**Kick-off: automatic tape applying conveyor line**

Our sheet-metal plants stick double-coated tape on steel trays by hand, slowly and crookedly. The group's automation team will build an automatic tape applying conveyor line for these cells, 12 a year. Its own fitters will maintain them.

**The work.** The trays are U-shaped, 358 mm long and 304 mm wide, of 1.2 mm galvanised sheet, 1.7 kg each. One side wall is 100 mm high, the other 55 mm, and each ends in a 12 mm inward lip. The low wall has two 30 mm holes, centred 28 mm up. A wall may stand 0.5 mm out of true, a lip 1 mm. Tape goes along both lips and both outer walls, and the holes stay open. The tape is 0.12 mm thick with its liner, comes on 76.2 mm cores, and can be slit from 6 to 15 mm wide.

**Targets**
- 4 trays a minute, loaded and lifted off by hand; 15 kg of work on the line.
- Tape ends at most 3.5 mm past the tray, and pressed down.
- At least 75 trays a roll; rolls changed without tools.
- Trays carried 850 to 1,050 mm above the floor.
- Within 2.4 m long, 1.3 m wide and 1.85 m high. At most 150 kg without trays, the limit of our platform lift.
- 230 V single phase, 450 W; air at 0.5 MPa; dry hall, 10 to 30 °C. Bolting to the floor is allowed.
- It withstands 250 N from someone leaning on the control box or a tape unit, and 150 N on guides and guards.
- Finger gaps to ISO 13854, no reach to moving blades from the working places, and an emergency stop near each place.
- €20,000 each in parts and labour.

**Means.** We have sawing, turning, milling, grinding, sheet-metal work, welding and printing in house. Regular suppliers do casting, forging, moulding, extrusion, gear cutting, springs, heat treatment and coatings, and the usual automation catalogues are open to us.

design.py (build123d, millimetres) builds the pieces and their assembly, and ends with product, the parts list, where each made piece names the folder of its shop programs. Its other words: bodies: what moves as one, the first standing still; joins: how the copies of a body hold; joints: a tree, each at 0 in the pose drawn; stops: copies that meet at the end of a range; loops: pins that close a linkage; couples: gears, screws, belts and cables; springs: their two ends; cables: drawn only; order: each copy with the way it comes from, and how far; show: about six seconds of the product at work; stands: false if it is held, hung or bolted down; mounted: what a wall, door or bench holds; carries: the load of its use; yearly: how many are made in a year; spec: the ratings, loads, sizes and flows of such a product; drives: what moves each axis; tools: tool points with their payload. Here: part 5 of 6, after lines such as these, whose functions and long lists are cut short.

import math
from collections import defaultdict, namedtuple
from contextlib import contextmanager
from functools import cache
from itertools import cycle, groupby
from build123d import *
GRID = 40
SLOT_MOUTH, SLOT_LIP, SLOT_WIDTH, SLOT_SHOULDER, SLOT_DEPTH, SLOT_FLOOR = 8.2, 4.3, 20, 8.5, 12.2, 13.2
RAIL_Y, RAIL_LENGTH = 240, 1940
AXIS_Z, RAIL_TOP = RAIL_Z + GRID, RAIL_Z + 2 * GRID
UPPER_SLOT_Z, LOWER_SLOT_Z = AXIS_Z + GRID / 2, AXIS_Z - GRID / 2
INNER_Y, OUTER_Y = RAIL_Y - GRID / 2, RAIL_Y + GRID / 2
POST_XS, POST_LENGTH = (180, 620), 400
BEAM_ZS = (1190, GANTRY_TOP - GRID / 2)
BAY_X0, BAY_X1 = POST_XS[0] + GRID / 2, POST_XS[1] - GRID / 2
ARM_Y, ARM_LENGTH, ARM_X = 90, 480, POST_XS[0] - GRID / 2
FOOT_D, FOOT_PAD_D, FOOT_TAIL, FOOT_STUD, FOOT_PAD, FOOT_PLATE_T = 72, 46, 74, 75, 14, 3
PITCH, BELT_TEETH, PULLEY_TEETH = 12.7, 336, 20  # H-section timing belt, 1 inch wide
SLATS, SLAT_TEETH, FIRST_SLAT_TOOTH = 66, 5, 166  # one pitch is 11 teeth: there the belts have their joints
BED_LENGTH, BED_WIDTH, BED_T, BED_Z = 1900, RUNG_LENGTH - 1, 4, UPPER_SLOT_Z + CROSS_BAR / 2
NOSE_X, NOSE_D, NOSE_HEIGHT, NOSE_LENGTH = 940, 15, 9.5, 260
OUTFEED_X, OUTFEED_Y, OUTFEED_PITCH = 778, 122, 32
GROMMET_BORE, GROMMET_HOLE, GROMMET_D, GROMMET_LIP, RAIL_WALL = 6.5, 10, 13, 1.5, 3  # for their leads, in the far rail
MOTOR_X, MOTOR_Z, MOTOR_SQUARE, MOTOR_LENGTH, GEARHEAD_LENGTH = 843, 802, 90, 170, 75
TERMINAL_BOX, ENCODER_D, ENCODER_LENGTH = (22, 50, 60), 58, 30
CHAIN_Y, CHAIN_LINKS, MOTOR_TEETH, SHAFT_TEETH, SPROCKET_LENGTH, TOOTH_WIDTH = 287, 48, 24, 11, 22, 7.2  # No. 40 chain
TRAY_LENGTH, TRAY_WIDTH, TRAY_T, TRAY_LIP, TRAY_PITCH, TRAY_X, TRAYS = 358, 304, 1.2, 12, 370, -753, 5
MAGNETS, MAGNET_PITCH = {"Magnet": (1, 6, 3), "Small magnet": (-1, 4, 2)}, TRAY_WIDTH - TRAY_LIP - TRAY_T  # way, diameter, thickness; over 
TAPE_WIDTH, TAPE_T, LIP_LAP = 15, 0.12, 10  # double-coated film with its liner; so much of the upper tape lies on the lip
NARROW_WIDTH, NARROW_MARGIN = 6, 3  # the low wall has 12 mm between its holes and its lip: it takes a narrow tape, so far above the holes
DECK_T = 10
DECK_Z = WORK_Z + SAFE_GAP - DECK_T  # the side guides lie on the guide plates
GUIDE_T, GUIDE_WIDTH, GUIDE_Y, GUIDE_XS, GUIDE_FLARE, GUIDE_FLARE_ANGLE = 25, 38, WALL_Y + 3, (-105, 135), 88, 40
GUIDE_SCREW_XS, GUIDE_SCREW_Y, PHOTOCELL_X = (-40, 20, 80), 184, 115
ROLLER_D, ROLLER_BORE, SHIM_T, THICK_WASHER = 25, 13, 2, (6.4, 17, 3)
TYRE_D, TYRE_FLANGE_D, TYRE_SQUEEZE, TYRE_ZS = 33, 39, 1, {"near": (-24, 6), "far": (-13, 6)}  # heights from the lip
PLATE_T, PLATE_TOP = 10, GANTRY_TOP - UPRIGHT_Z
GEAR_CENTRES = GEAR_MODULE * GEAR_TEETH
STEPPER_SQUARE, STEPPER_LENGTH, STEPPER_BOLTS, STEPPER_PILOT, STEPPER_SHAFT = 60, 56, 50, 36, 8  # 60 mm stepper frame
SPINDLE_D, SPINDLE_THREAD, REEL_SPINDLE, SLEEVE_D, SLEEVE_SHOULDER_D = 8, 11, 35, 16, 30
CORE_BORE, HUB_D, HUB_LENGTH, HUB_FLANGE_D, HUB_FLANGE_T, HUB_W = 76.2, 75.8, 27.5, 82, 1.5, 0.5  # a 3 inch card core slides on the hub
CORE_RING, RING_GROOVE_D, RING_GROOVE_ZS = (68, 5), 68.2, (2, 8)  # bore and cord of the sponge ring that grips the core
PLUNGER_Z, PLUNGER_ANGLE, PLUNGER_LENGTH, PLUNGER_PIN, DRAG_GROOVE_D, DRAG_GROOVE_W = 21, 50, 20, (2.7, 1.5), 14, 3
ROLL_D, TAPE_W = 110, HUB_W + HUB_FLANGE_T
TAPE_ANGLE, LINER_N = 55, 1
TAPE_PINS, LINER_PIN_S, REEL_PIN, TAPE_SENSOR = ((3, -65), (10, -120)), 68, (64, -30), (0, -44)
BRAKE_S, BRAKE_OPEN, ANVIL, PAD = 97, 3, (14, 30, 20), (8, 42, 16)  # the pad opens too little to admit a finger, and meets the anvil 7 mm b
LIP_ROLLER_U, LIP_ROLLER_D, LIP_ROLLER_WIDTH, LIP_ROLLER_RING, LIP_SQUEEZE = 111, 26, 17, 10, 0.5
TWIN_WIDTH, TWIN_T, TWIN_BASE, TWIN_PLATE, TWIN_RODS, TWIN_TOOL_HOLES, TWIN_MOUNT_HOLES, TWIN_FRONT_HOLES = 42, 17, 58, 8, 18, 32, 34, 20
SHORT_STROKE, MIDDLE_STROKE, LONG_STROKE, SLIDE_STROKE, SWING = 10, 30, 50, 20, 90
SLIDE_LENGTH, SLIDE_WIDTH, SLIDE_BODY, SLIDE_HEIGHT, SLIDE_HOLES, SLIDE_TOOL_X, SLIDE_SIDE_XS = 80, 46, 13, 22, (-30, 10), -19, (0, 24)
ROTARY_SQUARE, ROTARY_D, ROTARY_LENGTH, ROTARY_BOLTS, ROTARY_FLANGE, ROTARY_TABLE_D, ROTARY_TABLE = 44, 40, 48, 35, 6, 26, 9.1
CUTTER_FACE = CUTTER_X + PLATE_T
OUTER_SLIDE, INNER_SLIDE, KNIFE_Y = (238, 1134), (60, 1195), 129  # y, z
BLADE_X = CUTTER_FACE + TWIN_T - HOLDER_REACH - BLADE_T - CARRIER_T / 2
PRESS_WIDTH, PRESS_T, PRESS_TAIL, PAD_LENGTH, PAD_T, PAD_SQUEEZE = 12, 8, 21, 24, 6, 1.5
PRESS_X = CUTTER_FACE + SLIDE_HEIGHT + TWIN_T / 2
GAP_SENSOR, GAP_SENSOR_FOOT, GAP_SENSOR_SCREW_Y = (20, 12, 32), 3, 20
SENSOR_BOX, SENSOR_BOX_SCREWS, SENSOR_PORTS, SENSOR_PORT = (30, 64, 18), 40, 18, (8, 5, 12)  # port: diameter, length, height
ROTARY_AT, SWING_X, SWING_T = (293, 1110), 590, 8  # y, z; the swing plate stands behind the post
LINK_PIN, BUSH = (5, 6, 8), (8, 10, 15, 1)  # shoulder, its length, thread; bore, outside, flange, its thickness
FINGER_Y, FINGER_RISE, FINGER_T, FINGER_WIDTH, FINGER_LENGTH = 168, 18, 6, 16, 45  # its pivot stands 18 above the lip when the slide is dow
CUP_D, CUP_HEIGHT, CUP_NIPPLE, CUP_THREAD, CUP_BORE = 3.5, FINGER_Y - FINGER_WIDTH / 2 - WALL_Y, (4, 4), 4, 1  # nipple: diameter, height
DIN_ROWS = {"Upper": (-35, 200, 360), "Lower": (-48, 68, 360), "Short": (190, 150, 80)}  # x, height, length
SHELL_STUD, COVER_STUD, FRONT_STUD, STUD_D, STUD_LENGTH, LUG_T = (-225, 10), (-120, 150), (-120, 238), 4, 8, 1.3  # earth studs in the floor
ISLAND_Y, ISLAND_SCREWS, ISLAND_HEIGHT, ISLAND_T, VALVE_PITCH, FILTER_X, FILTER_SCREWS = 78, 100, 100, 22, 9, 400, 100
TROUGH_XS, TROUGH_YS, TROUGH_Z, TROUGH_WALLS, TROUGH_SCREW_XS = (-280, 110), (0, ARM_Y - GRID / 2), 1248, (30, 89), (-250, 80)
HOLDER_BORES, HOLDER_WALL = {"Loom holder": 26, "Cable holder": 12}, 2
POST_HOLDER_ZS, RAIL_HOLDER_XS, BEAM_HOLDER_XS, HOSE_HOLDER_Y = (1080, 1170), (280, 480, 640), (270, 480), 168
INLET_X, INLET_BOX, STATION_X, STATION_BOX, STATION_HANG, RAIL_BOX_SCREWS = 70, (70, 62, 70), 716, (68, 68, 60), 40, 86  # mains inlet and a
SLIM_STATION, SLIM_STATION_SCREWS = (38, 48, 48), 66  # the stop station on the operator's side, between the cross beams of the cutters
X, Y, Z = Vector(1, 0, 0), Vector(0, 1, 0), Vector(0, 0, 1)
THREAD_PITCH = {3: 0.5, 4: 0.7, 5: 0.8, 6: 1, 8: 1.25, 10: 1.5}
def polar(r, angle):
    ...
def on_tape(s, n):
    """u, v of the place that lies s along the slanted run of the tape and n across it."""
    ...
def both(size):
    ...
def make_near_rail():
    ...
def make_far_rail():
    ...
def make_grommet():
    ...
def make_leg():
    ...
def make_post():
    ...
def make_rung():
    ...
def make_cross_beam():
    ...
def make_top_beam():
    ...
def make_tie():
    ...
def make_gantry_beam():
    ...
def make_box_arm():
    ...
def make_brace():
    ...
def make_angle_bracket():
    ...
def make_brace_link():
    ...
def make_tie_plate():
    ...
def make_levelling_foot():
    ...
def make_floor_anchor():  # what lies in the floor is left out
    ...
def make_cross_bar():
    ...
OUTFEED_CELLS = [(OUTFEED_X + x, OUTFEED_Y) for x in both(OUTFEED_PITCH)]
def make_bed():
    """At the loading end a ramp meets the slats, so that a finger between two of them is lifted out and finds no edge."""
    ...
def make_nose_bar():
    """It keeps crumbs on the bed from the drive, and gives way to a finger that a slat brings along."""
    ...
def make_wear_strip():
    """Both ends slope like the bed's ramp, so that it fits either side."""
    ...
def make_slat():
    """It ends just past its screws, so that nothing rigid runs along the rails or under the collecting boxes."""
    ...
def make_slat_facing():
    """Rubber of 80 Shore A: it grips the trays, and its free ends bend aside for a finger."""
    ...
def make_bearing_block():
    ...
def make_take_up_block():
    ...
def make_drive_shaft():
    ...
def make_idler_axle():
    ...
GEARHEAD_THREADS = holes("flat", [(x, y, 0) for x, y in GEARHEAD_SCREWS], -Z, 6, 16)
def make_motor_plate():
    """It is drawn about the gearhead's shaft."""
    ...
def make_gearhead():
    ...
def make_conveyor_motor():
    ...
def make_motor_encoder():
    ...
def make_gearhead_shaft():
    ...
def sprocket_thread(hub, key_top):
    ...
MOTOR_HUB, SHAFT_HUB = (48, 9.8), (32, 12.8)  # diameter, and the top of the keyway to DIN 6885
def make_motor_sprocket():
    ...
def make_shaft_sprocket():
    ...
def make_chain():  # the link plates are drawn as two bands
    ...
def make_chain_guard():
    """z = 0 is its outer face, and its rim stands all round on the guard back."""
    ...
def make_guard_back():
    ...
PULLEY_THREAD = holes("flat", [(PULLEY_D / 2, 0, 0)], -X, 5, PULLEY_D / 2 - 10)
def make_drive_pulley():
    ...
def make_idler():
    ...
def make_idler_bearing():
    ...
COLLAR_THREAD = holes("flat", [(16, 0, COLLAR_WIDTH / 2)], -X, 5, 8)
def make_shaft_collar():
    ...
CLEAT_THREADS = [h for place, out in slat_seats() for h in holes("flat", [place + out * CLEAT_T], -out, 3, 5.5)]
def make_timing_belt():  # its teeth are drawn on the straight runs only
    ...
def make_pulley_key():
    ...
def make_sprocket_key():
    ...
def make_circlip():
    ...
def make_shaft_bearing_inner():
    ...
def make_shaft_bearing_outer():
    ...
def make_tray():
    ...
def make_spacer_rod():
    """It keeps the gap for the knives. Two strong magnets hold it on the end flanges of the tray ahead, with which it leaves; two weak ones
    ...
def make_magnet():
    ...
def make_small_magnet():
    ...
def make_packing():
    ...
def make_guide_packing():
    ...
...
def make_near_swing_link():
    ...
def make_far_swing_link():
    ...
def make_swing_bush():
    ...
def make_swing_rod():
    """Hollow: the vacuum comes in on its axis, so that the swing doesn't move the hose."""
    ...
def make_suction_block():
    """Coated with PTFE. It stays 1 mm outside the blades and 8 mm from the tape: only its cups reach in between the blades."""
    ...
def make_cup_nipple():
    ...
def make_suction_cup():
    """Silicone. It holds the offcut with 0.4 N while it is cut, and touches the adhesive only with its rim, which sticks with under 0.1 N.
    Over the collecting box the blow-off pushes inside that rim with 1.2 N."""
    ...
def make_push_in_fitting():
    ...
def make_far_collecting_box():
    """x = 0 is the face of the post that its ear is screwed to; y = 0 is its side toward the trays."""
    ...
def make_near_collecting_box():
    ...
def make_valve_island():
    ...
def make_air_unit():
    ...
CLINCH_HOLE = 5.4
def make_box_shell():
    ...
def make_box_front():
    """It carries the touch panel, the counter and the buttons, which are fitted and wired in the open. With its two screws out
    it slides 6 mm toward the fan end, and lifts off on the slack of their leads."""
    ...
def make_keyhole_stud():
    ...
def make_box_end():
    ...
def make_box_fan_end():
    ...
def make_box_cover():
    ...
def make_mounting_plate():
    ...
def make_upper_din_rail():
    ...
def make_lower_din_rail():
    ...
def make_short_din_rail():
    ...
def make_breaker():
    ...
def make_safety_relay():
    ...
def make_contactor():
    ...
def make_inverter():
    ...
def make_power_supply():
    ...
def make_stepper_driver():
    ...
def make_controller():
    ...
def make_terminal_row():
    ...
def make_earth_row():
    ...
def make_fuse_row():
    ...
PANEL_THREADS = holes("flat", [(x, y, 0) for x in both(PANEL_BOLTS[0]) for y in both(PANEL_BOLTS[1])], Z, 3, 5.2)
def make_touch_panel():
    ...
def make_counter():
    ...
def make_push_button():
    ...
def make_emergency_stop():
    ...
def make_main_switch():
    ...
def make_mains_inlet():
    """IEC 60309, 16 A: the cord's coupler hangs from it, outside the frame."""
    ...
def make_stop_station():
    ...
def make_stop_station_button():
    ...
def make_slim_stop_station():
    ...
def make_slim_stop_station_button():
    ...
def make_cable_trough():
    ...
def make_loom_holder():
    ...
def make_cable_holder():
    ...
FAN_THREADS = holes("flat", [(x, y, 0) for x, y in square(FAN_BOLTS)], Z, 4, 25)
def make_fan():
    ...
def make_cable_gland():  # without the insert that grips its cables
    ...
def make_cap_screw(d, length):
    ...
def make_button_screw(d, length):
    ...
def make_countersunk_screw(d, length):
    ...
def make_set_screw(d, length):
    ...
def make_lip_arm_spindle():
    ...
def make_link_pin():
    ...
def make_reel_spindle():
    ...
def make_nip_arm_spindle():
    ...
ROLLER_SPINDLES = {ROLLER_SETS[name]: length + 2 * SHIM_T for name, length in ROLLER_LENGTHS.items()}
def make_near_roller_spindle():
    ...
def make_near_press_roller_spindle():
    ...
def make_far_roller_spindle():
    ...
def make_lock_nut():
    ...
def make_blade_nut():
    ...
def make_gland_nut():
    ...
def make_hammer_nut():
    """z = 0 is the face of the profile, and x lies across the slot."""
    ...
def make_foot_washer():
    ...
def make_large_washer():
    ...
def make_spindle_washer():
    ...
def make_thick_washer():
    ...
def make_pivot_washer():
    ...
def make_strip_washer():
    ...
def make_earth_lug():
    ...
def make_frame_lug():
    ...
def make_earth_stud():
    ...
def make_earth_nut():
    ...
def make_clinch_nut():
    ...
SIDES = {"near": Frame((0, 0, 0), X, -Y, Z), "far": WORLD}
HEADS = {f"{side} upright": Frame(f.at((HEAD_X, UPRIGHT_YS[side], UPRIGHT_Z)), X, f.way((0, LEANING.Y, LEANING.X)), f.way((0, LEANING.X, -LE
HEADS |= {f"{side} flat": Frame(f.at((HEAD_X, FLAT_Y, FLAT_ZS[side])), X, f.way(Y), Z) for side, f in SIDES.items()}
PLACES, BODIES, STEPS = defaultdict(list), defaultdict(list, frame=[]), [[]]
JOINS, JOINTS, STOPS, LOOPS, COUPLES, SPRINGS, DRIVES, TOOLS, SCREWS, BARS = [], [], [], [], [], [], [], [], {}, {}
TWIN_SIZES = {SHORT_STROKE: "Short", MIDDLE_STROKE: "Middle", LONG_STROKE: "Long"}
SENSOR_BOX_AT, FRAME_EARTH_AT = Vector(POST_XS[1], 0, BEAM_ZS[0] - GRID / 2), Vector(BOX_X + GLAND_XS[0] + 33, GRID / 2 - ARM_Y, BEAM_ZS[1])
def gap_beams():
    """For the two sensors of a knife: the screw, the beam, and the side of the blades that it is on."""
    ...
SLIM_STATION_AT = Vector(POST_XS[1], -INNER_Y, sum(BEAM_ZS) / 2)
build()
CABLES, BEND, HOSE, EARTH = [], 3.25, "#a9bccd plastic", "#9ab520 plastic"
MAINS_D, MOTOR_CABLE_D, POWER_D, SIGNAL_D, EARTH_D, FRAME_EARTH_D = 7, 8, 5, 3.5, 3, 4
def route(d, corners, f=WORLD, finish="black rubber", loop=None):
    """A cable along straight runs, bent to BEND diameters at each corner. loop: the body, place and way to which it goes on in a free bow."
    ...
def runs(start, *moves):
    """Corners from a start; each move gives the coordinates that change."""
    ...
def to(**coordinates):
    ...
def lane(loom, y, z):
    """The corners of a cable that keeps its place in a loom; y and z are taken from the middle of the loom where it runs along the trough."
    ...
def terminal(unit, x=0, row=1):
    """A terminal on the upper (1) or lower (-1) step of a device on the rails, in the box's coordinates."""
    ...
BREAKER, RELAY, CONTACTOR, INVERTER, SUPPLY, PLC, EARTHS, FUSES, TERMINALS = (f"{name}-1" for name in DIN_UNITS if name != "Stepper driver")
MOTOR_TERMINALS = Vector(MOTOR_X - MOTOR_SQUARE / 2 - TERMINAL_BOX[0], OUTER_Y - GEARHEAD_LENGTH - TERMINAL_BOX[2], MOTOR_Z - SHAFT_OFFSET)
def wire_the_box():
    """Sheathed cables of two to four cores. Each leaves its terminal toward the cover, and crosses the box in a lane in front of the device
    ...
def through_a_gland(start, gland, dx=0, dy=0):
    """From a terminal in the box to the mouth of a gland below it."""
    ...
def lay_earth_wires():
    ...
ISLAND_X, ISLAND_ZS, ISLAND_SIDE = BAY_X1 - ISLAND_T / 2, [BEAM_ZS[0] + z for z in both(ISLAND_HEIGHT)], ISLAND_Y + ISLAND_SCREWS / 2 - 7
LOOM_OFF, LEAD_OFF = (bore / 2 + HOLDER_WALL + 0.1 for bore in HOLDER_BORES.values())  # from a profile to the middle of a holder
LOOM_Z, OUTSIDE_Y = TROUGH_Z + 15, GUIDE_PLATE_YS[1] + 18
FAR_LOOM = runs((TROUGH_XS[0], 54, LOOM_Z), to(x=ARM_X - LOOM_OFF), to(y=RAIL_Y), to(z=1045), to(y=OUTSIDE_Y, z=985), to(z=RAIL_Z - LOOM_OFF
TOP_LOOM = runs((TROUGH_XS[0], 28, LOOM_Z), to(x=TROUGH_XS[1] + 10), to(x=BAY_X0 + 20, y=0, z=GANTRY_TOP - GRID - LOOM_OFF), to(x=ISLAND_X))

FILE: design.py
NEAR_LOOM = runs((TROUGH_XS[0], 9, TROUGH_Z + 5), to(x=TROUGH_XS[1] + 15), to(x=POST_XS[0], z=BEAM_ZS[0] + GRID / 2 + LEAD_OFF), to(y=-150), to(x=ARM_X - LEAD_OFF, y=-205),
                 to(y=-RAIL_Y), to(z=1045), to(y=-OUTSIDE_Y, z=985), to(z=RAIL_TOP))


def lay_cables():
    """From the glands the cables drop into the trough. They go on in three looms: down the far post and under the rail, under the top beam, and down the near post."""
    def lay(d, inside, corners, *moves):
        route(d, inside + [Vector(inside[-1].X, corners[0].Y, corners[0].Z)] + corners[1:-1] + runs(corners[-1], *moves))

    def turning_off(corners, last, **at):
        return corners[:last] + runs(corners[last], at)[1:]

    lay(MAINS_D, through_a_gland(terminal(EARTHS, -18, -1), 1), turning_off(lane(FAR_LOOM, 8, -3), 5, z=LOWER_SLOT_Z), to(x=INLET_X + INLET_BOX[1] / 2))
    lay(POWER_D, through_a_gland(terminal(RELAY, -2, -1), 2, -2), turning_off(lane(FAR_LOOM, 1, -9), 7, x=RAIL_HOLDER_XS[-1] + 20), to(y=OUTER_Y + STATION_BOX[2] / 2),
        to(x=STATION_X - STATION_BOX[1] / 2))
    coil = Vector(FILTER_X - 20, OUTER_Y + 20, LOWER_SLOT_Z - 62)
    lay(SIGNAL_D, through_a_gland(terminal(RELAY, 3, -1), 2, 2.5), turning_off(lane(FAR_LOOM, 7, 4), 7, x=320), to(x=350, y=coil.Y, z=coil.Z - 20), to(x=coil.X), to(z=coil.Z))
    photocell = Vector(PHOTOCELL_X, GUIDE_Y + GUIDE_WIDTH + 14, DECK_Z + DECK_T + GUIDE_T / 2)
    lay(3, through_a_gland(terminal(TERMINALS, -32), 3, -2, 1), turning_off(lane(FAR_LOOM, 3, 0), 3, z=1065), to(x=photocell.X, z=1020), to(z=photocell.Z), to(y=photocell.Y))
    encoder = Vector(MOTOR_X - ENCODER_D / 2, OUTER_Y - GEARHEAD_LENGTH - MOTOR_LENGTH - ENCODER_LENGTH / 2, MOTOR_TERMINALS.Z)
    for d, inside, place, x, end in ((POWER_D, through_a_gland(terminal(PLC, 45, -1), 11), (2, 9), 700, encoder),
                                     (MOTOR_CABLE_D, through_a_gland(terminal(INVERTER, -10, -1), 12), (-6, 6), 715, MOTOR_TERMINALS)):
        lay(d, inside, turning_off(lane(FAR_LOOM, *place), 7, x=x), to(z=end.Z), to(y=end.Y), to(x=end.X))
    for k, ((x, y), place) in enumerate(zip(OUTFEED_CELLS, ((0.5, -3.5), (-0.5, 3)))):
        way = 2 * k - 1
        lay(3, through_a_gland(terminal(PLC, 12 + 8 * k, -1), 10, 1.6 * way, 2.5), turning_off(lane(FAR_LOOM, *place), 7, x=OUTFEED_X + 1.6 * way),
            to(y=OUTER_Y + 22), to(z=AXIS_Z), to(y=INNER_Y - 20), to(x=x, y=y + 30), to(y=y), to(z=BED_Z - 14))
    port_z, beside_the_beam = SENSOR_BOX_AT.Z - SENSOR_PORT[2], GRID / 2 + 7
    lay(POWER_D, through_a_gland(terminal(PLC, 38, -1), 10, 0, -2), turning_off(lane(TOP_LOOM, 0, -10), 3, x=BEAM_HOLDER_XS[1] + 40), to(x=BAY_X1 - 30, y=beside_the_beam, z=ISLAND_ZS[1]),
        to(z=port_z), to(x=SENSOR_BOX_AT.X - SENSOR_BOX[0] / 2))
    lay(POWER_D, through_a_gland(terminal(RELAY, -8, -1), 0, -2), turning_off(lane(TOP_LOOM, -6, 7.5), 3, x=SLIM_STATION_AT.X), to(y=-ISLAND_Y, z=SLIM_STATION_AT.Z),
        to(y=SLIM_STATION_AT.Y + SLIM_STATION[2]))
    for k, (side, f) in enumerate(SIDES.items()):
        s, upright, flat = f.hand, HEADS[f"{side} upright"], HEADS[f"{side} flat"]
        for _, beam, way in gap_beams():
            route(3, runs((SENSOR_BOX_AT.X + way * SENSOR_PORTS / 2, SENSOR_BOX[1] / 2 + SENSOR_PORT[1], port_z), to(y=beam.Y - GAP_SENSOR[1] / 2)), f)
        socket, sensor = (0, GEAR_CENTRES - STEPPER_SQUARE / 2 - 7, 5 - 2 * PLATE_T - STEPPER_LENGTH), (*TAPE_SENSOR, -PLATE_T - 14)
        loom, last, places = (FAR_LOOM, 5, ((-4, -2), (-6, -8))) if side == "far" else (NEAR_LOOM, 8, ((2, 0), (-2.5, 0)))
        plug, eye = flat.at(socket), flat.at(sensor)
        lay(POWER_D, through_a_gland(terminal(f"Stepper driver-{3 + k}", 0, -1), 8 + k), turning_off(lane(loom, *places[0]), last, z=min(plug.Z, RAIL_TOP)),
            to(x=plug.X, y=plug.Y - s * 30, z=plug.Z), to(y=plug.Y))
        lay(3, through_a_gland(terminal(TERMINALS, 4 * k - 28), 3, 2 * k, 3 * k - 2), turning_off(lane(loom, *places[1]), last, z=RAIL_TOP - 8),
            to(x=eye.X, y=eye.Y, z=eye.Z - 24), to(z=eye.Z))
        plug = upright.at(socket)
        lay(POWER_D, through_a_gland(terminal(f"Stepper driver-{1 + k}", 0, -1), 6 + k), turning_off(lane(TOP_LOOM, s * 6, 2), 3, x=plug.X), to(y=plug.Y), to(z=plug.Z))
        lay(MAINS_D, through_a_gland(terminal(TERMINALS, 22 * k - 32, -1), 4 + k), turning_off(lane(TOP_LOOM, s * 4, -5), 3, x=ISLAND_X - 4), to(y=s * ISLAND_Y), to(z=ISLAND_ZS[1]))
        eye, beside = upright.at(sensor), lane(TOP_LOOM, s * 10, -1)[-1]
        route(3, runs(eye, to(y=s * ISLAND_Y), to(x=BEAM_HOLDER_XS[1] - 40, y=beside.Y, z=beside.Z), to(x=BEAM_HOLDER_XS[1] + 20),
                      to(x=555, y=s * (ISLAND_Y - 20), z=ISLAND_ZS[1] - 12), to(x=BAY_X1 - ISLAND_T)))


def lay_hoses():
    under, over = ISLAND_ZS
    up_the_post, along_the_beam = lane(FAR_LOOM, -9, -1)[4:1:-1], lane(TOP_LOOM, 0, 6)[2]
    route(6, runs((FILTER_X - 40, OUTER_Y + 20, LOWER_SLOT_Z), to(x=260), to(x=up_the_post[0].X, y=up_the_post[0].Y)) + up_the_post[:-1]
          + runs(up_the_post[-1], to(y=ARM_Y), to(x=along_the_beam.X, y=along_the_beam.Y, z=along_the_beam.Z), to(x=ISLAND_X + 4), to(y=ISLAND_Y - 30), to(z=over)), finish=HOSE)
    route(6, [(ISLAND_X, y, over - 14) for y in both(2 * (2 * ISLAND_Y - ISLAND_SIDE))], finish=HOSE)
    for side, f in SIDES.items():
        def hose(start, *moves, loop=None):
            route(4, runs(start, *moves), f, HOSE, loop)

        def valve(station, z):
            return ISLAND_X, ISLAND_Y + station * VALVE_PITCH, z

        # A hose to what rides on a slide table ends in a free bow that lies across the stroke.
        slide_x, bow_x, inner, outer = CUTTER_FACE + 6, CUTTER_FACE + SLIDE_HEIGHT + TWIN_T, f"{side} inner slide", f"{side} outer slide"
        hose(valve(4, under), to(z=1124), to(x=CUTTER_FACE))
        hose(valve(2, under), to(z=1124), to(x=slide_x), to(z=1215), to(y=INNER_SLIDE[0] + SLIDE_WIDTH / 2 - 1))
        hose(valve(3, under), to(z=1124), to(x=slide_x), to(z=1195), to(x=bow_x + 3), loop=(inner, (bow_x, INNER_SLIDE[0] - 10, 1205), -X))
        for k, (moves, loop) in enumerate((((to(x=slide_x), to(y=OUTER_SLIDE[0] - SLIDE_WIDTH / 2 + 1)), None), ((to(x=bow_x + 3),), (outer, (bow_x, OUTER_SLIDE[0] + 10, 1158), -X)),
                                           ((to(x=bow_x + 8),), (outer, (SWING_X + SWING_T + ROTARY_LENGTH + 32, ROTARY_AT[0], ROTARY_AT[1] + 13), -X)))):
            hose((ISLAND_X + 2, ISLAND_SIDE, under + 7 + 4.5 * k), to(y=ISLAND_SIDE + 10), to(x=POST_XS[1], y=HOSE_HOLDER_Y - 14), to(y=202 - 8 * k), *moves, loop=loop)
        fitting = Vector(CRANK_X - 15, FINGER_Y, ROTARY_AT[1] + FINGER_PIVOTS[side].Y)
        hose((ISLAND_X - 6, ISLAND_SIDE, under + 8), to(y=212), to(x=556), to(z=fitting.Z - SLIDE_STROKE / 2), to(x=541), loop=(outer, fitting, X))
        port = Vector(on_tape(BRAKE_S, BRAKE_N + TWIN_BASE + SHORT_STROKE)) + Z * TWIN_T / 2
        flat, upright = ([HEADS[f"{side} {kind}"].at(p) for p in (port + polar(24, 90 - TAPE_ANGLE), port)] for kind in ("flat", "upright"))
        route(4, [f.at(p) for p in runs((ISLAND_X - 6, ISLAND_SIDE, under + 14), to(y=OUTER_Y + 67))] + [flat[0] + Z * 30, *flat], finish=HOSE)
        route(4, [f.at(p) for p in runs(valve(3, over), to(z=upright[0].Z), to(x=POST_XS[1] - 4), to(y=abs(upright[0].Y)))] + upright, finish=HOSE)


wire_the_box()
lay_earth_wires()
lay_cables()
lay_hoses()


def copies(piece, shape):
    return [place * shape for place in PLACES[piece]]


if __name__ == "__main__":
    assembly = Compound(children=[
        *copies("Levelling foot", make_levelling_foot()),  # Levelling foot
        *copies("Lock nut", make_lock_nut()),  # Lock nut
        *copies("Foot washer", make_foot_washer()),  # Foot washer
        *copies("Leg", make_leg()),  # Leg
        *copies("Cross beam", make_cross_beam()),  # Cross beam
        *copies("Rung", make_rung()),  # Rung
        *copies("Tie", make_tie()),  # Tie
        *copies("Hammer nut", make_hammer_nut()),  # Hammer nut
        *copies("Tie plate", make_tie_plate()),  # Tie plate
        *copies("Near rail", make_near_rail()),  # Near rail
        *copies("Far rail", make_far_rail()),  # Far rail
        *copies("Cross bar", make_cross_bar()),  # Cross bar
        *copies("Bed", make_bed()),  # Bed
        *copies("Outfeed photocell", make_outfeed_photocell()),  # Outfeed photocell
        *copies("Grommet", make_grommet()),  # Grommet
        *copies("Wear strip", make_wear_strip()),  # Wear strip
        *copies("Strip washer", make_strip_washer()),  # Strip washer
        *copies("Nose bar", make_nose_bar()),  # Nose bar
        *copies("Floor anchor", make_floor_anchor()),  # Floor anchor
        *copies("Drive shaft", make_drive_shaft()),  # Drive shaft
        *copies("Pulley key", make_pulley_key()),  # Pulley key
        *copies("Drive pulley", make_drive_pulley()),  # Drive pulley
        *copies("Bearing block", make_bearing_block()),  # Bearing block
        *copies("Shaft bearing inner", make_shaft_bearing_inner()),  # Shaft bearing inner
        *copies("Shaft bearing outer", make_shaft_bearing_outer()),  # Shaft bearing outer
        *copies("Circlip", make_circlip()),  # Circlip
        *copies("Idler axle", make_idler_axle()),  # Idler axle
        *copies("Idler bearing", make_idler_bearing()),  # Idler bearing
        *copies("Idler", make_idler()),  # Idler
        *copies("Shaft collar", make_shaft_collar()),  # Shaft collar
        *copies("Take-up block", make_take_up_block()),  # Take-up block
        *copies("Timing belt", make_timing_belt()),  # Timing belt
        *copies("Slat", make_slat()),  # Slat
        *copies("Slat facing", make_slat_facing()),  # Slat facing
        *copies("Motor plate", make_motor_plate()),  # Motor plate
        *copies("Frame lug", make_frame_lug()),  # Frame lug
        *copies("Gearhead", make_gearhead()),  # Gearhead
        *copies("Conveyor motor", make_conveyor_motor()),  # Conveyor motor
        *copies("Motor encoder", make_motor_encoder()),  # Motor encoder
        *copies("Gearhead shaft", make_gearhead_shaft()),  # Gearhead shaft

        *copies("Packing", make_packing()),  # Packing
        *copies("Guard back", make_guard_back()),  # Guard back
        *copies("Motor sprocket", make_motor_sprocket()),  # Motor sprocket
        *copies("Sprocket key", make_sprocket_key()),  # Sprocket key
        *copies("Shaft sprocket", make_shaft_sprocket()),  # Shaft sprocket
        *copies("Chain", make_chain()),  # Chain
        *copies("Chain guard", make_chain_guard()),  # Chain guard
        *copies("Large washer", make_large_washer()),  # Large washer
        *copies("Guide packing", make_guide_packing()),  # Guide packing
        *copies("Guide plate", make_guide_plate()),  # Guide plate
        *copies("Side guide", make_side_guide()),  # Side guide
        *copies("Arm block", make_arm_block()),  # Arm block
        *copies("Roller arm", make_roller_arm()),  # Roller arm
        *copies("Thick washer", make_thick_washer()),  # Thick washer
        *copies("Near guide roller", make_near_guide_roller()),  # Near guide roller
        *copies("Far guide roller", make_far_guide_roller()),  # Far guide roller
        *copies("Spindle washer", make_spindle_washer()),  # Spindle washer
        *copies("Shim ring", make_shim_ring()),  # Shim ring
        *copies("Near press roller", make_near_press_roller()),  # Near press roller
        *copies("Near race tube", make_near_race_tube()),  # Near race tube
        *copies("Lip wheel", make_lip_wheel()),  # Lip wheel
        *copies("Roller bearing inner", make_roller_bearing_inner()),  # Roller bearing inner
        *copies("Roller bearing outer", make_roller_bearing_outer()),  # Roller bearing outer
        *copies("Near roller spindle", make_near_roller_spindle()),  # Near roller spindle
        *copies("Press tyre", make_press_tyre()),  # Press tyre
        *copies("Photocell", make_photocell()),  # Photocell
        *copies("Far press roller", make_far_press_roller()),  # Far press roller
        *copies("Far race tube", make_far_race_tube()),  # Far race tube
        *copies("Far roller spindle", make_far_roller_spindle()),  # Far roller spindle
        *copies("Post", make_post()),  # Post
        *copies("Top beam", make_top_beam()),  # Top beam
        *copies("Gantry beam", make_gantry_beam()),  # Gantry beam
        *copies("Box arm", make_box_arm()),  # Box arm
        *copies("Brace", make_brace()),  # Brace
        *copies("Brace link", make_brace_link()),  # Brace link
        *copies("Angle bracket", make_angle_bracket()),  # Angle bracket
        *copies("Gap sensor", make_gap_sensor()),  # Gap sensor
        *copies("Sensor box", make_sensor_box()),  # Sensor box
        *copies("Air unit", make_air_unit()),  # Air unit
        *copies("Mains inlet", make_mains_inlet()),  # Mains inlet
        *copies("Stop station", make_stop_station()),  # Stop station
        *copies("Stop station button", make_stop_station_button()),  # Stop station button
        *copies("Slim stop station", make_slim_stop_station()),  # Slim stop station
        *copies("Slim stop station button", make_slim_stop_station_button()),  # Slim stop station button
        *copies("Cable trough", make_cable_trough()),  # Cable trough
        *copies("Loom holder", make_loom_holder()),  # Loom holder
        *copies("Cable holder", make_cable_holder()),  # Cable holder
        *copies("Cutter plate", make_cutter_plate()),  # Cutter plate
        *copies("Middle cylinder", make_middle_cylinder()),  # Middle cylinder
        *copies("Middle cylinder rods", make_middle_cylinder_rods()),  # Middle cylinder rods
        *copies("Main blade holder", make_main_blade_holder()),  # Main blade holder
        *copies("Blade carrier", make_blade_carrier()),  # Blade carrier
        *copies("Twin blade", make_twin_blade()),  # Twin blade
        *copies("Main blade", make_main_blade()),  # Main blade
        *copies("Blade nut", make_blade_nut()),  # Blade nut
        *copies("Slide body", make_slide_body()),  # Slide body
        *copies("Slide table", make_slide_table()),  # Slide table
        *copies("Short cylinder", make_short_cylinder()),  # Short cylinder
        *copies("Short cylinder rods", make_short_cylinder_rods()),  # Short cylinder rods
        *copies("End press", make_end_press()),  # End press
        *copies("Near press foot", make_near_press_foot()),  # Near press foot
        *copies("Press pad", make_press_pad()),  # Press pad
        *copies("End wiper", make_end_wiper()),  # End wiper
        *copies("Near wiper foot", make_near_wiper_foot()),  # Near wiper foot
        *copies("Side plate", make_side_plate()),  # Side plate
        *copies("Near swing plate", make_near_swing_plate()),  # Near swing plate
        *copies("Swing bush", make_swing_bush()),  # Swing bush
        *copies("Rotary body", make_rotary_body()),  # Rotary body
        *copies("Rotary table", make_rotary_table()),  # Rotary table
        *copies("Crank", make_crank()),  # Crank
        *copies("Swing rod", make_swing_rod()),  # Swing rod
        *copies("Suction block", make_suction_block()),  # Suction block
        *copies("Cup nipple", make_cup_nipple()),  # Cup nipple
        *copies("Suction cup", make_suction_cup()),  # Suction cup
        *copies("Finger lever", make_finger_lever()),  # Finger lever
        *copies("Push-in fitting", make_push_in_fitting()),  # Push-in fitting
        *copies("Near swing link", make_near_swing_link()),  # Near swing link
        *copies("Link pin", make_link_pin()),  # Link pin
        *copies("Near collecting box", make_near_collecting_box()),  # Near collecting box
        *copies("Valve island", make_valve_island()),  # Valve island
        *copies("Upright head plate", make_upright_head_plate()),  # Upright head plate
        *copies("Guide pin", make_guide_pin()),  # Guide pin
        *copies("Tape sensor", make_tape_sensor()),  # Tape sensor
        *copies("Rod post", make_rod_post()),  # Rod post
        *copies("Guide rod", make_guide_rod()),  # Guide rod
        *copies("Tape guide bar", make_tape_guide_bar()),  # Tape guide bar
        *copies("Anvil", make_anvil()),  # Anvil
        *copies("Long cylinder", make_long_cylinder()),  # Long cylinder
        *copies("Long cylinder rods", make_long_cylinder_rods()),  # Long cylinder rods
        *copies("Brake pad", make_brake_pad()),  # Brake pad
        *copies("Reel bar", make_reel_bar()),  # Reel bar
        *copies("Stepper", make_stepper()),  # Stepper
        *copies("Stepper shaft", make_stepper_shaft()),  # Stepper shaft
        *copies("Motor gear", make_motor_gear()),  # Motor gear
        *copies("Reel gear", make_reel_gear()),  # Reel gear
        *copies("Reel spindle", make_reel_spindle()),  # Reel spindle
        *copies("Reel hub", make_reel_hub()),  # Reel hub
        *copies("Core ring", make_core_ring()),  # Core ring
        *copies("Spring plunger", make_spring_plunger()),  # Spring plunger
        *copies("Tape roll", make_tape_roll()),  # Tape roll
        *copies("Liner roll", make_liner_roll()),  # Liner roll
        *copies("Lip hanger", make_lip_hanger()),  # Lip hanger
        *copies("Spring seat", make_spring_seat()),  # Spring seat
        *copies("Pivot washer", make_pivot_washer()),  # Pivot washer
        *copies("Lip arm", make_lip_arm()),  # Lip arm
        *copies("Lip arm spindle", make_lip_arm_spindle()),  # Lip arm spindle
        *copies("Lip spring", make_lip_spring()),  # Lip spring
        *copies("Lip roller bearing", make_lip_roller_bearing()),  # Lip roller bearing
        *copies("Lip roller", make_lip_roller()),  # Lip roller
        *copies("Near head pillar", make_near_head_pillar()),  # Near head pillar
        *copies("Flat head plate", make_flat_head_plate()),  # Flat head plate
        *copies("Nip seat", make_nip_seat()),  # Nip seat
        *copies("Nip spring", make_nip_spring()),  # Nip spring
        *copies("Nip arm", make_nip_arm()),  # Nip arm
        *copies("Pivot sleeve", make_pivot_sleeve()),  # Pivot sleeve
        *copies("Nip arm spindle", make_nip_arm_spindle()),  # Nip arm spindle
        *copies("Near press race tube", make_near_press_race_tube()),  # Near press race tube
        *copies("Near press roller spindle", make_near_press_roller_spindle()),  # Near press roller spindle
        *copies("Head block", make_head_block()),  # Head block
        *copies("Near gusset", make_near_gusset()),  # Near gusset
        *copies("Head stand", make_head_stand()),  # Head stand
        *copies("Far press foot", make_far_press_foot()),  # Far press foot
        *copies("Far wiper foot", make_far_wiper_foot()),  # Far wiper foot
        *copies("Far swing plate", make_far_swing_plate()),  # Far swing plate
        *copies("Far swing link", make_far_swing_link()),  # Far swing link
        *copies("Far collecting box", make_far_collecting_box()),  # Far collecting box
        *copies("Far head pillar", make_far_head_pillar()),  # Far head pillar
        *copies("Far gusset", make_far_gusset()),  # Far gusset
        *copies("Narrow guide pin", make_narrow_guide_pin()),  # Narrow guide pin
        *copies("Narrow tape roll", make_narrow_tape_roll()),  # Narrow tape roll
        *copies("Narrow liner roll", make_narrow_liner_roll()),  # Narrow liner roll
        *copies("Short press tyre", make_short_press_tyre()),  # Short press tyre
        *copies("Box shell", make_box_shell()),  # Box shell
        *copies("Clinch nut", make_clinch_nut()),  # Clinch nut
        *copies("Box end", make_box_end()),  # Box end
        *copies("Box fan end", make_box_fan_end()),  # Box fan end
        *copies("Earth stud", make_earth_stud()),  # Earth stud
        *copies("Earth lug", make_earth_lug()),  # Earth lug
        *copies("Earth nut", make_earth_nut()),  # Earth nut
        *copies("Cable gland", make_cable_gland()),  # Cable gland
        *copies("Gland nut", make_gland_nut()),  # Gland nut
        *copies("Touch panel", make_touch_panel()),  # Touch panel
        *copies("Counter", make_counter()),  # Counter
        *copies("Push button", make_push_button()),  # Push button
        *copies("Mounting plate", make_mounting_plate()),  # Mounting plate
        *copies("Upper DIN rail", make_upper_din_rail()),  # Upper DIN rail
        *copies("Lower DIN rail", make_lower_din_rail()),  # Lower DIN rail
        *copies("Short DIN rail", make_short_din_rail()),  # Short DIN rail
        *copies("Safety relay", make_safety_relay()),  # Safety relay
        *copies("Contactor", make_contactor()),  # Contactor
        *copies("Power supply", make_power_supply()),  # Power supply
        *copies("Stepper driver", make_stepper_driver()),  # Stepper driver
        *copies("Breaker", make_breaker()),  # Breaker
        *copies("Earth row", make_earth_row()),  # Earth row
        *copies("Fuse row", make_fuse_row()),  # Fuse row
        *copies("Terminal row", make_terminal_row()),  # Terminal row
        *copies("Controller", make_controller()),  # Controller
        *copies("Inverter", make_inverter()),  # Inverter
        *copies("Emergency stop", make_emergency_stop()),  # Emergency stop
        *copies("Main switch", make_main_switch()),  # Main switch
        *copies("Fan", make_fan()),  # Fan
        *copies("Box front", make_box_front()),  # Box front
        *copies("Keyhole stud", make_keyhole_stud()),  # Keyhole stud
        *copies("Box cover", make_box_cover()),  # Box cover
        *copies("Spacer rod", make_spacer_rod()),  # Spacer rod
        *copies("Magnet", make_magnet()),  # Magnet
        *copies("Small magnet", make_small_magnet()),  # Small magnet
        *copies("Tray", make_tray()),  # Tray
        *copies("Near lip tape", make_near_lip_tape()),  # Near lip tape
        *copies("Far lip tape", make_far_lip_tape()),  # Far lip tape
        *copies("Wall tape", make_wall_tape()),  # Wall tape
        *copies("Narrow wall tape", make_narrow_wall_tape()),  # Narrow wall tape
        *copies("Button screw M3x6", make_button_screw(3, 6)),  # Button screw M3x6
        *copies("Button screw M3x12", make_button_screw(3, 12)),  # Button screw M3x12
        *copies("Button screw M4x8", make_button_screw(4, 8)),  # Button screw M4x8
        *copies("Button screw M4x12", make_button_screw(4, 12)),  # Button screw M4x12
        *copies("Button screw M4x16", make_button_screw(4, 16)),  # Button screw M4x16
        *copies("Button screw M6x10", make_button_screw(6, 10)),  # Button screw M6x10
        *copies("Button screw M6x12", make_button_screw(6, 12)),  # Button screw M6x12
        *copies("Button screw M6x20", make_button_screw(6, 20)),  # Button screw M6x20
        *copies("Button screw M6x25", make_button_screw(6, 25)),  # Button screw M6x25
        *copies("Button screw M6x30", make_button_screw(6, 30)),  # Button screw M6x30
        *copies("Button screw M6x35", make_button_screw(6, 35)),  # Button screw M6x35
        *copies("Button screw M6x45", make_button_screw(6, 45)),  # Button screw M6x45
        *copies("Cap screw M3x14", make_cap_screw(3, 14)),  # Cap screw M3x14
        *copies("Cap screw M3x16", make_cap_screw(3, 16)),  # Cap screw M3x16
        *copies("Cap screw M3x20", make_cap_screw(3, 20)),  # Cap screw M3x20
        *copies("Cap screw M4x10", make_cap_screw(4, 10)),  # Cap screw M4x10
        *copies("Cap screw M4x14", make_cap_screw(4, 14)),  # Cap screw M4x14
        *copies("Cap screw M4x16", make_cap_screw(4, 16)),  # Cap screw M4x16
        *copies("Cap screw M4x20", make_cap_screw(4, 20)),  # Cap screw M4x20
        *copies("Cap screw M4x45", make_cap_screw(4, 45)),  # Cap screw M4x45
        *copies("Cap screw M5x20", make_cap_screw(5, 20)),  # Cap screw M5x20
        *copies("Cap screw M5x25", make_cap_screw(5, 25)),  # Cap screw M5x25
        *copies("Cap screw M5x30", make_cap_screw(5, 30)),  # Cap screw M5x30
        *copies("Cap screw M6x16", make_cap_screw(6, 16)),  # Cap screw M6x16
        *copies("Cap screw M6x20", make_cap_screw(6, 20)),  # Cap screw M6x20
        *copies("Cap screw M6x50", make_cap_screw(6, 50)),  # Cap screw M6x50
        *copies("Cap screw M6x65", make_cap_screw(6, 65)),  # Cap screw M6x65
        *copies("Cap screw M6x95", make_cap_screw(6, 95)),  # Cap screw M6x95
        *copies("Cap screw M8x45", make_cap_screw(8, 45)),  # Cap screw M8x45
        *copies("Cap screw M8x60", make_cap_screw(8, 60)),  # Cap screw M8x60
        *copies("Cap screw M8x80", make_cap_screw(8, 80)),  # Cap screw M8x80
        *copies("Cap screw M8x90", make_cap_screw(8, 90)),  # Cap screw M8x90
        *copies("Cap screw M8x100", make_cap_screw(8, 100)),  # Cap screw M8x100
        *copies("Countersunk screw M3x12", make_countersunk_screw(3, 12)),  # Countersunk screw M3x12
        *copies("Countersunk screw M3x14", make_countersunk_screw(3, 14)),  # Countersunk screw M3x14
        *copies("Countersunk screw M4x16", make_countersunk_screw(4, 16)),  # Countersunk screw M4x16
        *copies("Countersunk screw M4x20", make_countersunk_screw(4, 20)),  # Countersunk screw M4x20
        *copies("Countersunk screw M6x20", make_countersunk_screw(6, 20)),  # Countersunk screw M6x20
        *copies("Set screw M3x4", make_set_screw(3, 4)),  # Set screw M3x4
        *copies("Set screw M4x5", make_set_screw(4, 5)),  # Set screw M4x5
        *copies("Set screw M4x6", make_set_screw(4, 6)),  # Set screw M4x6
        *copies("Set screw M5x5", make_set_screw(5, 5)),  # Set screw M5x5
        *copies("Set screw M5x6", make_set_screw(5, 6)),  # Set screw M5x6
        *copies("Set screw M5x12", make_set_screw(5, 12)),  # Set screw M5x12
    ])


def made(material, finish, names, **more):
    return {name: {"folder": name.lower().replace(" ", "_").replace("-", "_"), "material": material, "finish": finish, **more} for name in names}


def bought(what, finish, material, grams, **more):
    return {"bought": what, "finish": finish, "material": material, "grams": grams, **more}


def female(table):
    return [{"male": False, "d": h.d, "pitch": THREAD_PITCH[h.d], "from": list(h.at), "to": list(h.at + h.along * h.depth)} for h in table]


def thread(male, d, z0, z1, pitch=None):
    return [{"male": male, "d": d, "pitch": pitch or THREAD_PITCH[d], "from": [0, 0, z0], "to": [0, 0, z1]}]


def twin_rod_unit(stroke):
    size = TWIN_SIZES[stroke]
    what = f"twin-rod air cylinder, bore 10, stroke {stroke}, with magnet and two PNP switches"
    return {f"{size} cylinder": bought(what, "#b4b8bd paint", "aluminium", 70 + 1.2 * stroke),
            f"{size} cylinder rods": bought(what, "#cfd3d8 paint", "steel", 30 + 0.4 * stroke, threads=female(TWIN_THREADS))}


PROFILE, PLATE, ACETAL = "aluminium 6063-T6", "aluminium 6061-T6", "acetal (POM)"
GREY, LIGHT, GREEN, TEAL = "#9ba1a8 anodised", "#c9ced4 anodised", "#8fe08f", "#0b7f78 plastic"
GEARMOTOR = "induction motor 90 W 200 V three-phase with brake, 24 V encoder of 1000 pulses and 30:1 gearbox, 90 mm frame"
STEPPER = "stepper motor 60 x 56, 1.8 deg, 2 A, 1.1 N m"
SLIDE = "air slide table, twin bore 12, stroke 20, with stroke adjusters and two PNP switches"
ROTARY = "air rotary actuator with table, single vane, 90 deg, 0.3 N m, with two PNP switches"
IDLER = "idler pulley H100, 20 teeth, flanged, with its ball bearings, bore 20"
LIP_ROLLER = "pressure roller 26 x 17 of 40 Shore A silicone, with its ball bearings, bore 6"
STOP_STATION = "emergency stop station for surface mounting, two break contacts"
SLIM_STOP_STATION = f"slim {STOP_STATION}"
CUP = f"flat suction cup of silicone, {CUP_D} across, on an M3 nipple"
TAPE, NARROW_TAPE = (f"double-coated film tape {width} wide on its release liner, {TAPE_T} thick" for width in (TAPE_WIDTH, NARROW_WIDTH))
PIECES = {
    **made(PROFILE, "#8f8d8a anodised", ["Near rail", "Far rail", "Leg", "Post", "Rung", "Cross beam", "Top beam", "Tie", "Gantry beam", "Box arm", "Brace"]),
    **made(PROFILE, LIGHT, ["Angle bracket", "Cross bar"]),
    **made(PROFILE, GREY, ["Head stand"]),
    **made(PLATE, LIGHT, ["Brace link", "Tie plate", "Packing", "Guide packing", "Near head pillar", "Far head pillar", "Roller arm", "Arm block", "Rod post", "Crank", "Motor gear"]),
    **made(PLATE, LIGHT, ["Lip hanger", "Lip arm", "Spring seat", "Finger lever", "Near swing link", "Far swing link", "Near press foot", "Far press foot", "Near wiper foot", "Far wiper foot"]),
    **made(PLATE, LIGHT, ["Near guide roller", "Far guide roller", "Near press roller", "Far press roller", "Nip arm", "Nip seat"]),
    **made(PLATE, "#55585e paint", ["Suction block"]),
    **made("phosphor bronze", "bronze", ["Pivot sleeve"]),
    **made(PROFILE, "aluminium", ["Near race tube", "Near press race tube", "Far race tube"]),
    **made(PROFILE, "#e8a56e anodised", ["Slat"]),
    **made(PLATE, GREY, ["Reel bar", "Anvil", "Near gusset", "Far gusset", "Head block", "Side plate", "Near swing plate", "Far swing plate", "Main blade holder", "End press", "End wiper"]),
    **made(PLATE, "#7a3510 anodised", ["Blade carrier"]),
    **made(PLATE, LIGHT, ["Tape guide bar"], threads=female(CHUTE_HOLES[:1])),
    **made("aluminium 5052-H32", "#3f8200 anodised", ["Bed"]),
    **made(PLATE, "#a34a00 anodised", ["Bearing block"]),
    **made(PLATE, "#8a2bc4 anodised", ["Take-up block"]),
    **made(PLATE, "#e06a6a anodised", ["Motor plate", "Flat head plate"]),
    **made(PLATE, "#b04e4e anodised", ["Upright head plate"]),
    **made(PLATE, "#00cfcf anodised", ["Guide plate"]),
    **made(PLATE, "#0056b8 anodised", ["Cutter plate"]),
    **made("steel C45", f"{GREEN} paint", ["Drive shaft", "Idler axle"]),
    **made(PLATE, "#cc62cc anodised", ["Reel hub"]),
    **made(PLATE, "#3d3838 anodised", ["Lip wheel"]),
    **made("steel C45", "#12b812 paint", ["Guide rod"], threads=thread(True, 6, -ROD_THREAD, -ROD_RELIEF)),
    **made("stainless steel 303", "stainless steel", ["Swing rod"]),
    **made("stainless steel 303", "#55585e paint", ["Guide pin", "Narrow guide pin"]),
    **made("tool steel O1", "#7a3510 oxide", ["Main blade", "Twin blade"]),
    **made("HDPE", "#3f8200 plastic", ["Wear strip"]),
    **made("rubber NBR", "#e8a56e rubber", ["Slat facing"]),
    **made("silicone", "#3d3838 rubber", ["Press tyre", "Short press tyre"]),
    **made("spring steel", "steel", ["Lip spring", "Nip spring"]),
    **made("PVC", f"{GREEN} plastic", ["Spacer rod"]),
    **made("PA12", "#c9ced4 plastic", ["Chain guard"]),
    **made(ACETAL, TEAL, ["Side guide"]),
    **made(ACETAL, "#cc62cc plastic", ["Reel gear"]),
    **made(ACETAL, "#9ba1a8 plastic", ["Brake pad"]),
    **made("galvanised steel DX51D", "zinc steel", ["Mounting plate", "Guard back", "Cable trough"]),
    **made("steel DC01", "#a8841c paint", ["Near collecting box", "Far collecting box"]),
    **made("steel DC01", "#0056b8 paint", ["Box shell", "Box front", "Box end", "Box fan end"]),
    **made("steel DC01", "#a8a810 paint", ["Box cover"]),
    "Tray": bought("the customer's workpiece: a tray of galvanised sheet", "#aab4be paint", "steel", 1700, prop=True),
    "Levelling foot": bought("levelling foot M10 x 75 with anchor plate", "#c3cbd4 paint", "steel", 300, threads=thread(True, 10, FOOT_PAD, FOOT_PAD + FOOT_STUD)),
    "Floor anchor": bought("concrete screw 10 x 80 with flanged head, as far as it stands above the floor", "zinc steel", "steel", 15),
    "Nose bar": bought(f"self-adhesive D-section sponge strip {NOSE_D} x {NOSE_HEIGHT}", f"{GREEN} rubber", "foam", 8),
    "Motor encoder": bought(GEARMOTOR, "black plastic", "aluminium", 150),
    "Conveyor motor": bought(GEARMOTOR, "#a34a00 paint", "aluminium", 4200),
    "Gearhead": bought(GEARMOTOR, "#e8a56e paint", "aluminium", 1400, threads=female(GEARHEAD_THREADS)),
    "Gearhead shaft": bought(GEARMOTOR, "steel", "steel", 110),
    "Motor sprocket": bought("sprocket No. 40, 24 teeth, keyed bore 15", "#c9ced4 paint", "steel", 570, threads=female(sprocket_thread(*MOTOR_HUB))),
    "Shaft sprocket": bought("sprocket No. 40, 11 teeth, keyed bore 20", "#c9ced4 paint", "steel", 130, threads=female(sprocket_thread(*SHAFT_HUB))),
    "Chain": bought(f"roller chain No. 40, {CHAIN_LINKS} links, with connecting link", "blackened steel", "steel", 410),
    "Drive pulley": bought("timing pulley H100, 20 teeth, keyed bore 25", GREY, "aluminium", 320, threads=female(PULLEY_THREAD)),
    "Idler": bought(IDLER, GREY, "aluminium", 360),
    "Idler bearing": bought(IDLER, "steel", "steel", 70),
    "Shaft collar": bought("shaft collar DIN 705, bore 20", "#12b812 paint", "steel", 45, threads=female(COLLAR_THREAD)),
    "Timing belt": bought(f"timing belt H 100, {BELT_TEETH} teeth, steel cords, with pin joint and {SLATS} welded cleats with M3 inserts", "#a9a6a6 rubber", "polyurethane rubber", 520,
                          threads=female(CLEAT_THREADS)),
    "Pulley key": bought("parallel key DIN 6885 A 8 x 7 x 25", "steel", "steel", 10),
    "Sprocket key": bought("parallel key DIN 6885 A 6 x 6 x 18", "steel", "steel", 5),
    "Circlip": bought("circlip DIN 471 20 x 1.2", "blackened steel", "spring steel", 2),
    "Shaft bearing inner": {"bought": "BEARING 6004"},
    "Shaft bearing outer": {"bought": "BEARING 6004"},
    "Roller bearing inner": {"bought": "BEARING 688"},
    "Roller bearing outer": {"bought": "BEARING 688"},
    "Shim ring": bought("bearing spacer ring 8 x 10.4 x 2", "steel", "steel", 0.5),
    **{f"{name} roller spindle": bought(f"shoulder screw ISO 7379 8 x {length}, M6", "steel", "steel", round(6 + 0.4 * length), threads=thread(True, 6, 0, -SPINDLE_THREAD))
       for name, length in ROLLER_SPINDLES.items()},
    "Nip arm spindle": bought("shoulder screw ISO 7379 8 x 20, M6", "steel", "steel", 14, threads=thread(True, 6, 0, -SPINDLE_THREAD)),
    "Reel spindle": bought("shoulder screw ISO 7379 8 x 35, M6", "steel", "steel", 20, threads=thread(True, 6, 0, -SPINDLE_THREAD)),
    "Lip arm spindle": bought("shoulder screw ISO 7379 8 x 12, M6", "steel", "steel", 11, threads=thread(True, 6, 0, -SPINDLE_THREAD)),
    "Link pin": bought("shoulder screw 5 x 6, M4", "steel", "steel", 3, threads=thread(True, 4, 0, -LINK_PIN[2])),
    "Swing bush": bought("flanged plain bearing 8 x 10 x 10", "#e6e0c8 plastic", "acetal (POM)", 0.6),
    "Lip roller": bought(LIP_ROLLER, "#3d3838 rubber", "silicone", 14),
    "Lip roller bearing": bought(LIP_ROLLER, "steel", "steel", 8),
    "Spring plunger": bought("spring plunger M6 x 20 with pin, 15 to 40 N, with locking patch", "blackened steel", "steel", 3, threads=thread(True, 6, 0, -PLUNGER_LENGTH)),
    "Core ring": bought(f"O-ring {CORE_RING[0]} x {CORE_RING[1]} of EPDM sponge cord", "black rubber", "foam", 2),
    "Press pad": bought(f"self-adhesive D-section strip {PRESS_WIDTH} x {PAD_T} of silicone sponge", "black rubber", "foam", 0.4),
    **{name: {"bought": f"MAGNET {d}x{t}"} for name, (_, d, t) in MAGNETS.items()},
    "Gap sensor": bought("laser sensor with background suppression, 0.3 mm spot, 0.5 ms, with bracket, 24 V PNP", "black plastic", "ABS", 45),
    "Sensor box": bought("passive sensor box 24 V with four M8 sockets and one six-core cable", "black plastic", "PA6", 60),
    "Outfeed photocell": bought("short diffuse photoelectric sensor M8, range 30 mm, 24 V PNP", "steel", "brass", 10, threads=thread(True, 8, 0, -BED_T)),
    "Grommet": bought(f"rubber grommet for a {GROMMET_HOLE} mm hole in a {RAIL_WALL} mm wall, bore {GROMMET_BORE}", "black rubber", "rubber", 0.5),
    "Photocell": bought("diffuse photoelectric sensor M8, 24 V PNP", "steel", "brass", 18, threads=thread(True, 8, 0, -30)),
    "Tape sensor": bought("diffuse photoelectric sensor M5, 24 V PNP", "steel", "brass", 6, threads=thread(True, 5, 0, -PLATE_T)),
    "Stepper": bought(STEPPER, "#55585e paint", "steel", 820, threads=female(STEPPER_THREADS)),
    "Stepper shaft": bought(STEPPER, "steel", "steel", 32),
    "Tape roll": bought(f"roll of {TAPE}, on a 3 inch card core", TEAL, "PET", 80, prop=True),
    "Liner roll": bought("spent release liner on a 3 inch card core", TEAL, "PET", 70, prop=True),
    **{name: bought(f"lead of {TAPE}", TEAL, "PET", 1.5, prop=True, flexible=True) for name in ("Near lip tape", "Far lip tape", "Wall tape")},
    "Narrow tape roll": bought(f"roll of {NARROW_TAPE}, on a 3 inch card core", TEAL, "PET", 32, prop=True),
    "Narrow liner roll": bought("spent narrow release liner on a 3 inch card core", TEAL, "PET", 28, prop=True),
    "Narrow wall tape": bought(f"lead of {NARROW_TAPE}", TEAL, "PET", 0.6, prop=True, flexible=True),
    **twin_rod_unit(SHORT_STROKE), **twin_rod_unit(MIDDLE_STROKE), **twin_rod_unit(LONG_STROKE),
    "Slide body": bought(SLIDE, GREY, "aluminium", 200),
    "Slide table": bought(SLIDE, "#b4b8bd paint", "aluminium", 140, threads=female(SLIDE_THREADS)),
    "Rotary body": bought(ROTARY, "#12b812 paint", "aluminium", 160),
    "Rotary table": bought(ROTARY, GREY, "aluminium", 25, threads=female(ROTARY_THREADS)),
    "Cup nipple": bought(CUP, "brass", "brass", 0.5, threads=thread(True, 3, 0, -CUP_THREAD)),
    "Suction cup": bought(CUP, "white rubber", "silicone", 0.03),
    "Push-in fitting": bought("push-in fitting M5 for 4 mm tube", "steel", "brass", 4, threads=thread(True, 5, 0, -3)),
    "Valve island": bought("valve island 24 V with RS-485 node, separate solenoid supply, eight 5/2 solenoid valves of 1 W, a vacuum ejector with blow-off and 24 inputs", LIGHT, "aluminium", 620),
    "Air unit": bought("air filter-regulator 0.5 MPa with gauge and 24 V safety dump valve with spool switch", LIGHT, "aluminium", 560),
    **{f"{row} DIN rail": bought(f"top-hat rail 35 x 7.5, {length} long", "zinc steel", "steel", round(length / 3)) for row, (_, _, length) in DIN_ROWS.items()},
    "Breaker": bought("circuit breaker, two poles, 230 V C6, with rail clip", "white plastic", "PA6", 220),
    "Safety relay": bought("safety relay 24 V, two channels, three safety contacts of 6 A and a feedback loop, with rail clip", "yellow plastic", "PA6", 180),
    "Contactor": bought("contactor, four poles and a mirror contact, 20 A, coil 24 V, with rail clip", "grey plastic", "PA6", 480),
    "Inverter": bought("inverter 230 V single phase, 0.2 kW, 1.6 A, with rail clip", "dark grey plastic", "PC", 700),
    "Power supply": bought("power supply 230 V to 24 V 10 A, with rail clip", "aluminium", "aluminium", 1000),
    "Stepper driver": bought("stepper driver 24 V, 3 A peak, with rail clip", "black plastic", "aluminium", 240),
    "Controller": bought("PLC 24 V, 16 inputs, eight of them fast with interrupts, 16 transistor outputs, four pulse axes, encoder counter, RS-485, with rail clip", "dark grey plastic", "PC", 650),
    "Earth row": bought("row of terminal blocks 2.5 mm2, eight for protective earth and two for the 230 V mains, each with rail clip", "#9ab520 plastic", "PA6", 130),
    "Fuse row": bought("row of five fuse terminal blocks 24 V with 5 x 20 fuses of 2, 1, 0.5, 2 and 5 A, each with rail clip", "black plastic", "PA6", 90),
    "Terminal row": bought("row of 14 double-deck terminal blocks 2.5 mm2, each with rail clip", "grey plastic", "PA6", 200),
    "Touch panel": bought("7 inch touch panel 24 V 8 W", "#8d939a plastic", "ABS", 800, threads=female(PANEL_THREADS)),
    "Counter": bought("panel counter 48 x 48, 24 V, with panel clip", "#a8a810 plastic", "ABS", 110),
    "Push button": bought("push button 22 mm, 24 V, with clamp nut", "#1f78e0 plastic", "PA6", 35),
    "Emergency stop": bought("emergency stop button 22 mm, two break contacts, with clamp nut", "red plastic", "PA6", 70),
    "Main switch": bought("main switch, two poles, 230 V 16 A, 22 mm mount, with clamp nut", "black plastic", "PA6", 110),
    "Mains inlet": bought("wall-mounting mains inlet IEC 60309, 230 V 16 A with earth", "blue plastic", "PA6", 190),
    "Stop station": bought(STOP_STATION, "yellow plastic", "PC", 140),
    "Stop station button": bought(STOP_STATION, "red plastic", "PA6", 30),
    "Slim stop station": bought(SLIM_STOP_STATION, "yellow plastic", "PC", 80),
    "Slim stop station button": bought(SLIM_STOP_STATION, "red plastic", "PA6", 30),
    **{name: bought(f"quarter-turn cable clip for slot 8, with a strap for {bore} mm", "black plastic", "PA6", round(bore / 7)) for name, bore in HOLDER_BORES.items()},
    "Fan": bought("fan 80 x 25, 24 V 2 W", "black plastic", "PBT-GF30", 80, threads=female(FAN_THREADS)),
    "Cable gland": bought("cable gland M16 with an insert to suit its cables", "dark grey plastic", "PA6", 8, threads=thread(True, 16, 0, -8, 1.5)),
    "Gland nut": bought("gland lock nut M16 x 1.5", "dark grey plastic", "PA6", 2, threads=thread(False, 16, 0, 4, 1.5)),
    "Hammer nut": bought("serrated hammer nut M6 for slot 8", "zinc steel", "steel", 4, threads=thread(False, 6, -1, 0.1 - SLOT_SHOULDER)),
    "Lock nut": {"bought": "ISO4032 M10"},
    "Foot washer": {"bought": "ISO7089 M10"},
    "Large washer": bought("large washer ISO 7093 M6", "zinc steel", "steel", 2.8),
    "Spindle washer": {"bought": "ISO7089 M6"},
    "Thick washer": bought("thick washer DIN 7349 M6", "zinc steel", "steel", 4.6),
    "Blade nut": {"bought": "ISO4032 M3"},
    "Pivot washer": {"bought": "ISO7089 M8"},
    "Strip washer": bought("large washer ISO 7093 M4", "zinc steel", "steel", 0.8),
    "Earth stud": {"bought": f"STUD M{STUD_D}x{STUD_LENGTH}"},
    "Earth nut": {"bought": "ISO4032 M4"},
    "Frame lug": bought("earth ring lug M6 with toothed lock washer", "brass", "brass", 2.5),
    "Earth lug": bought("earth ring lug M4 with toothed lock washer", "brass", "brass", 1.5),
    "Clinch nut": {"bought": "CLINCH M4"},
    "Keyhole stud": bought(f"self-clinching keyhole stud for a {CLINCH_HOLE} mm hole, flush, painted with its sheet", "#0056b8 paint", "stainless steel 303", 0.5),
    **{name: {"bought": standard, "finish": "zinc steel"} for name, standard in SCREWS.items()},
}


def all_sides(**moves):
    return {f"{side} {name.replace('_', ' ')}": value for side in SIDES for name, value in moves.items()}

def advance(mm):
    """The belts have carried the trays so far. The tape has come off the lower reels and its liner has gone onto the upper ones, whose sleeves run ahead of them."""
    drawn, sleeve = (mm / (math.pi * d) * 360 for d in (ROLL_D, CORE_BORE))
    turns = {}
    for name, f in HEADS.items():
        turns |= {f"{name} stepper": -f.hand * sleeve, f"{name} tape reel": -f.hand * (drawn + sleeve), f"{name} liner reel": f.hand * (drawn - sleeve)}
    for side, f in SIDES.items():
        turns |= {f"{side} {duty} roller": mm / (math.pi * d) * 360 * way for duty, d, way in (("guide", ROLLER_D, f.hand), ("press", TYRE_D, f.hand), ("lip", LIP_ROLLER_D, -1))}
    return {"conveyor": mm / (PULLEY_TEETH * PITCH) * 360, "feed": mm, **turns}


def brakes(closed):
    return {f"{name} brake": closed * BRAKE_OPEN for name in HEADS}


CUT_FEED = BLADE_X - (TRAY_X + (TRAYS - 1.5) * TRAY_PITCH)  # brings the gap between two trays under the knives
PRESS_FEED = CUT_FEED + PRESS_X - BLADE_X
UNLOAD_FEED = PRESS_FEED + 60  # the finished tray waits clear of the end presses, its middle 80 mm short of the drive shaft
for knife in JOINTS:
    if knife["name"] in all_sides(knife=0):
        knife["after"] = {"feed": CUT_FEED}
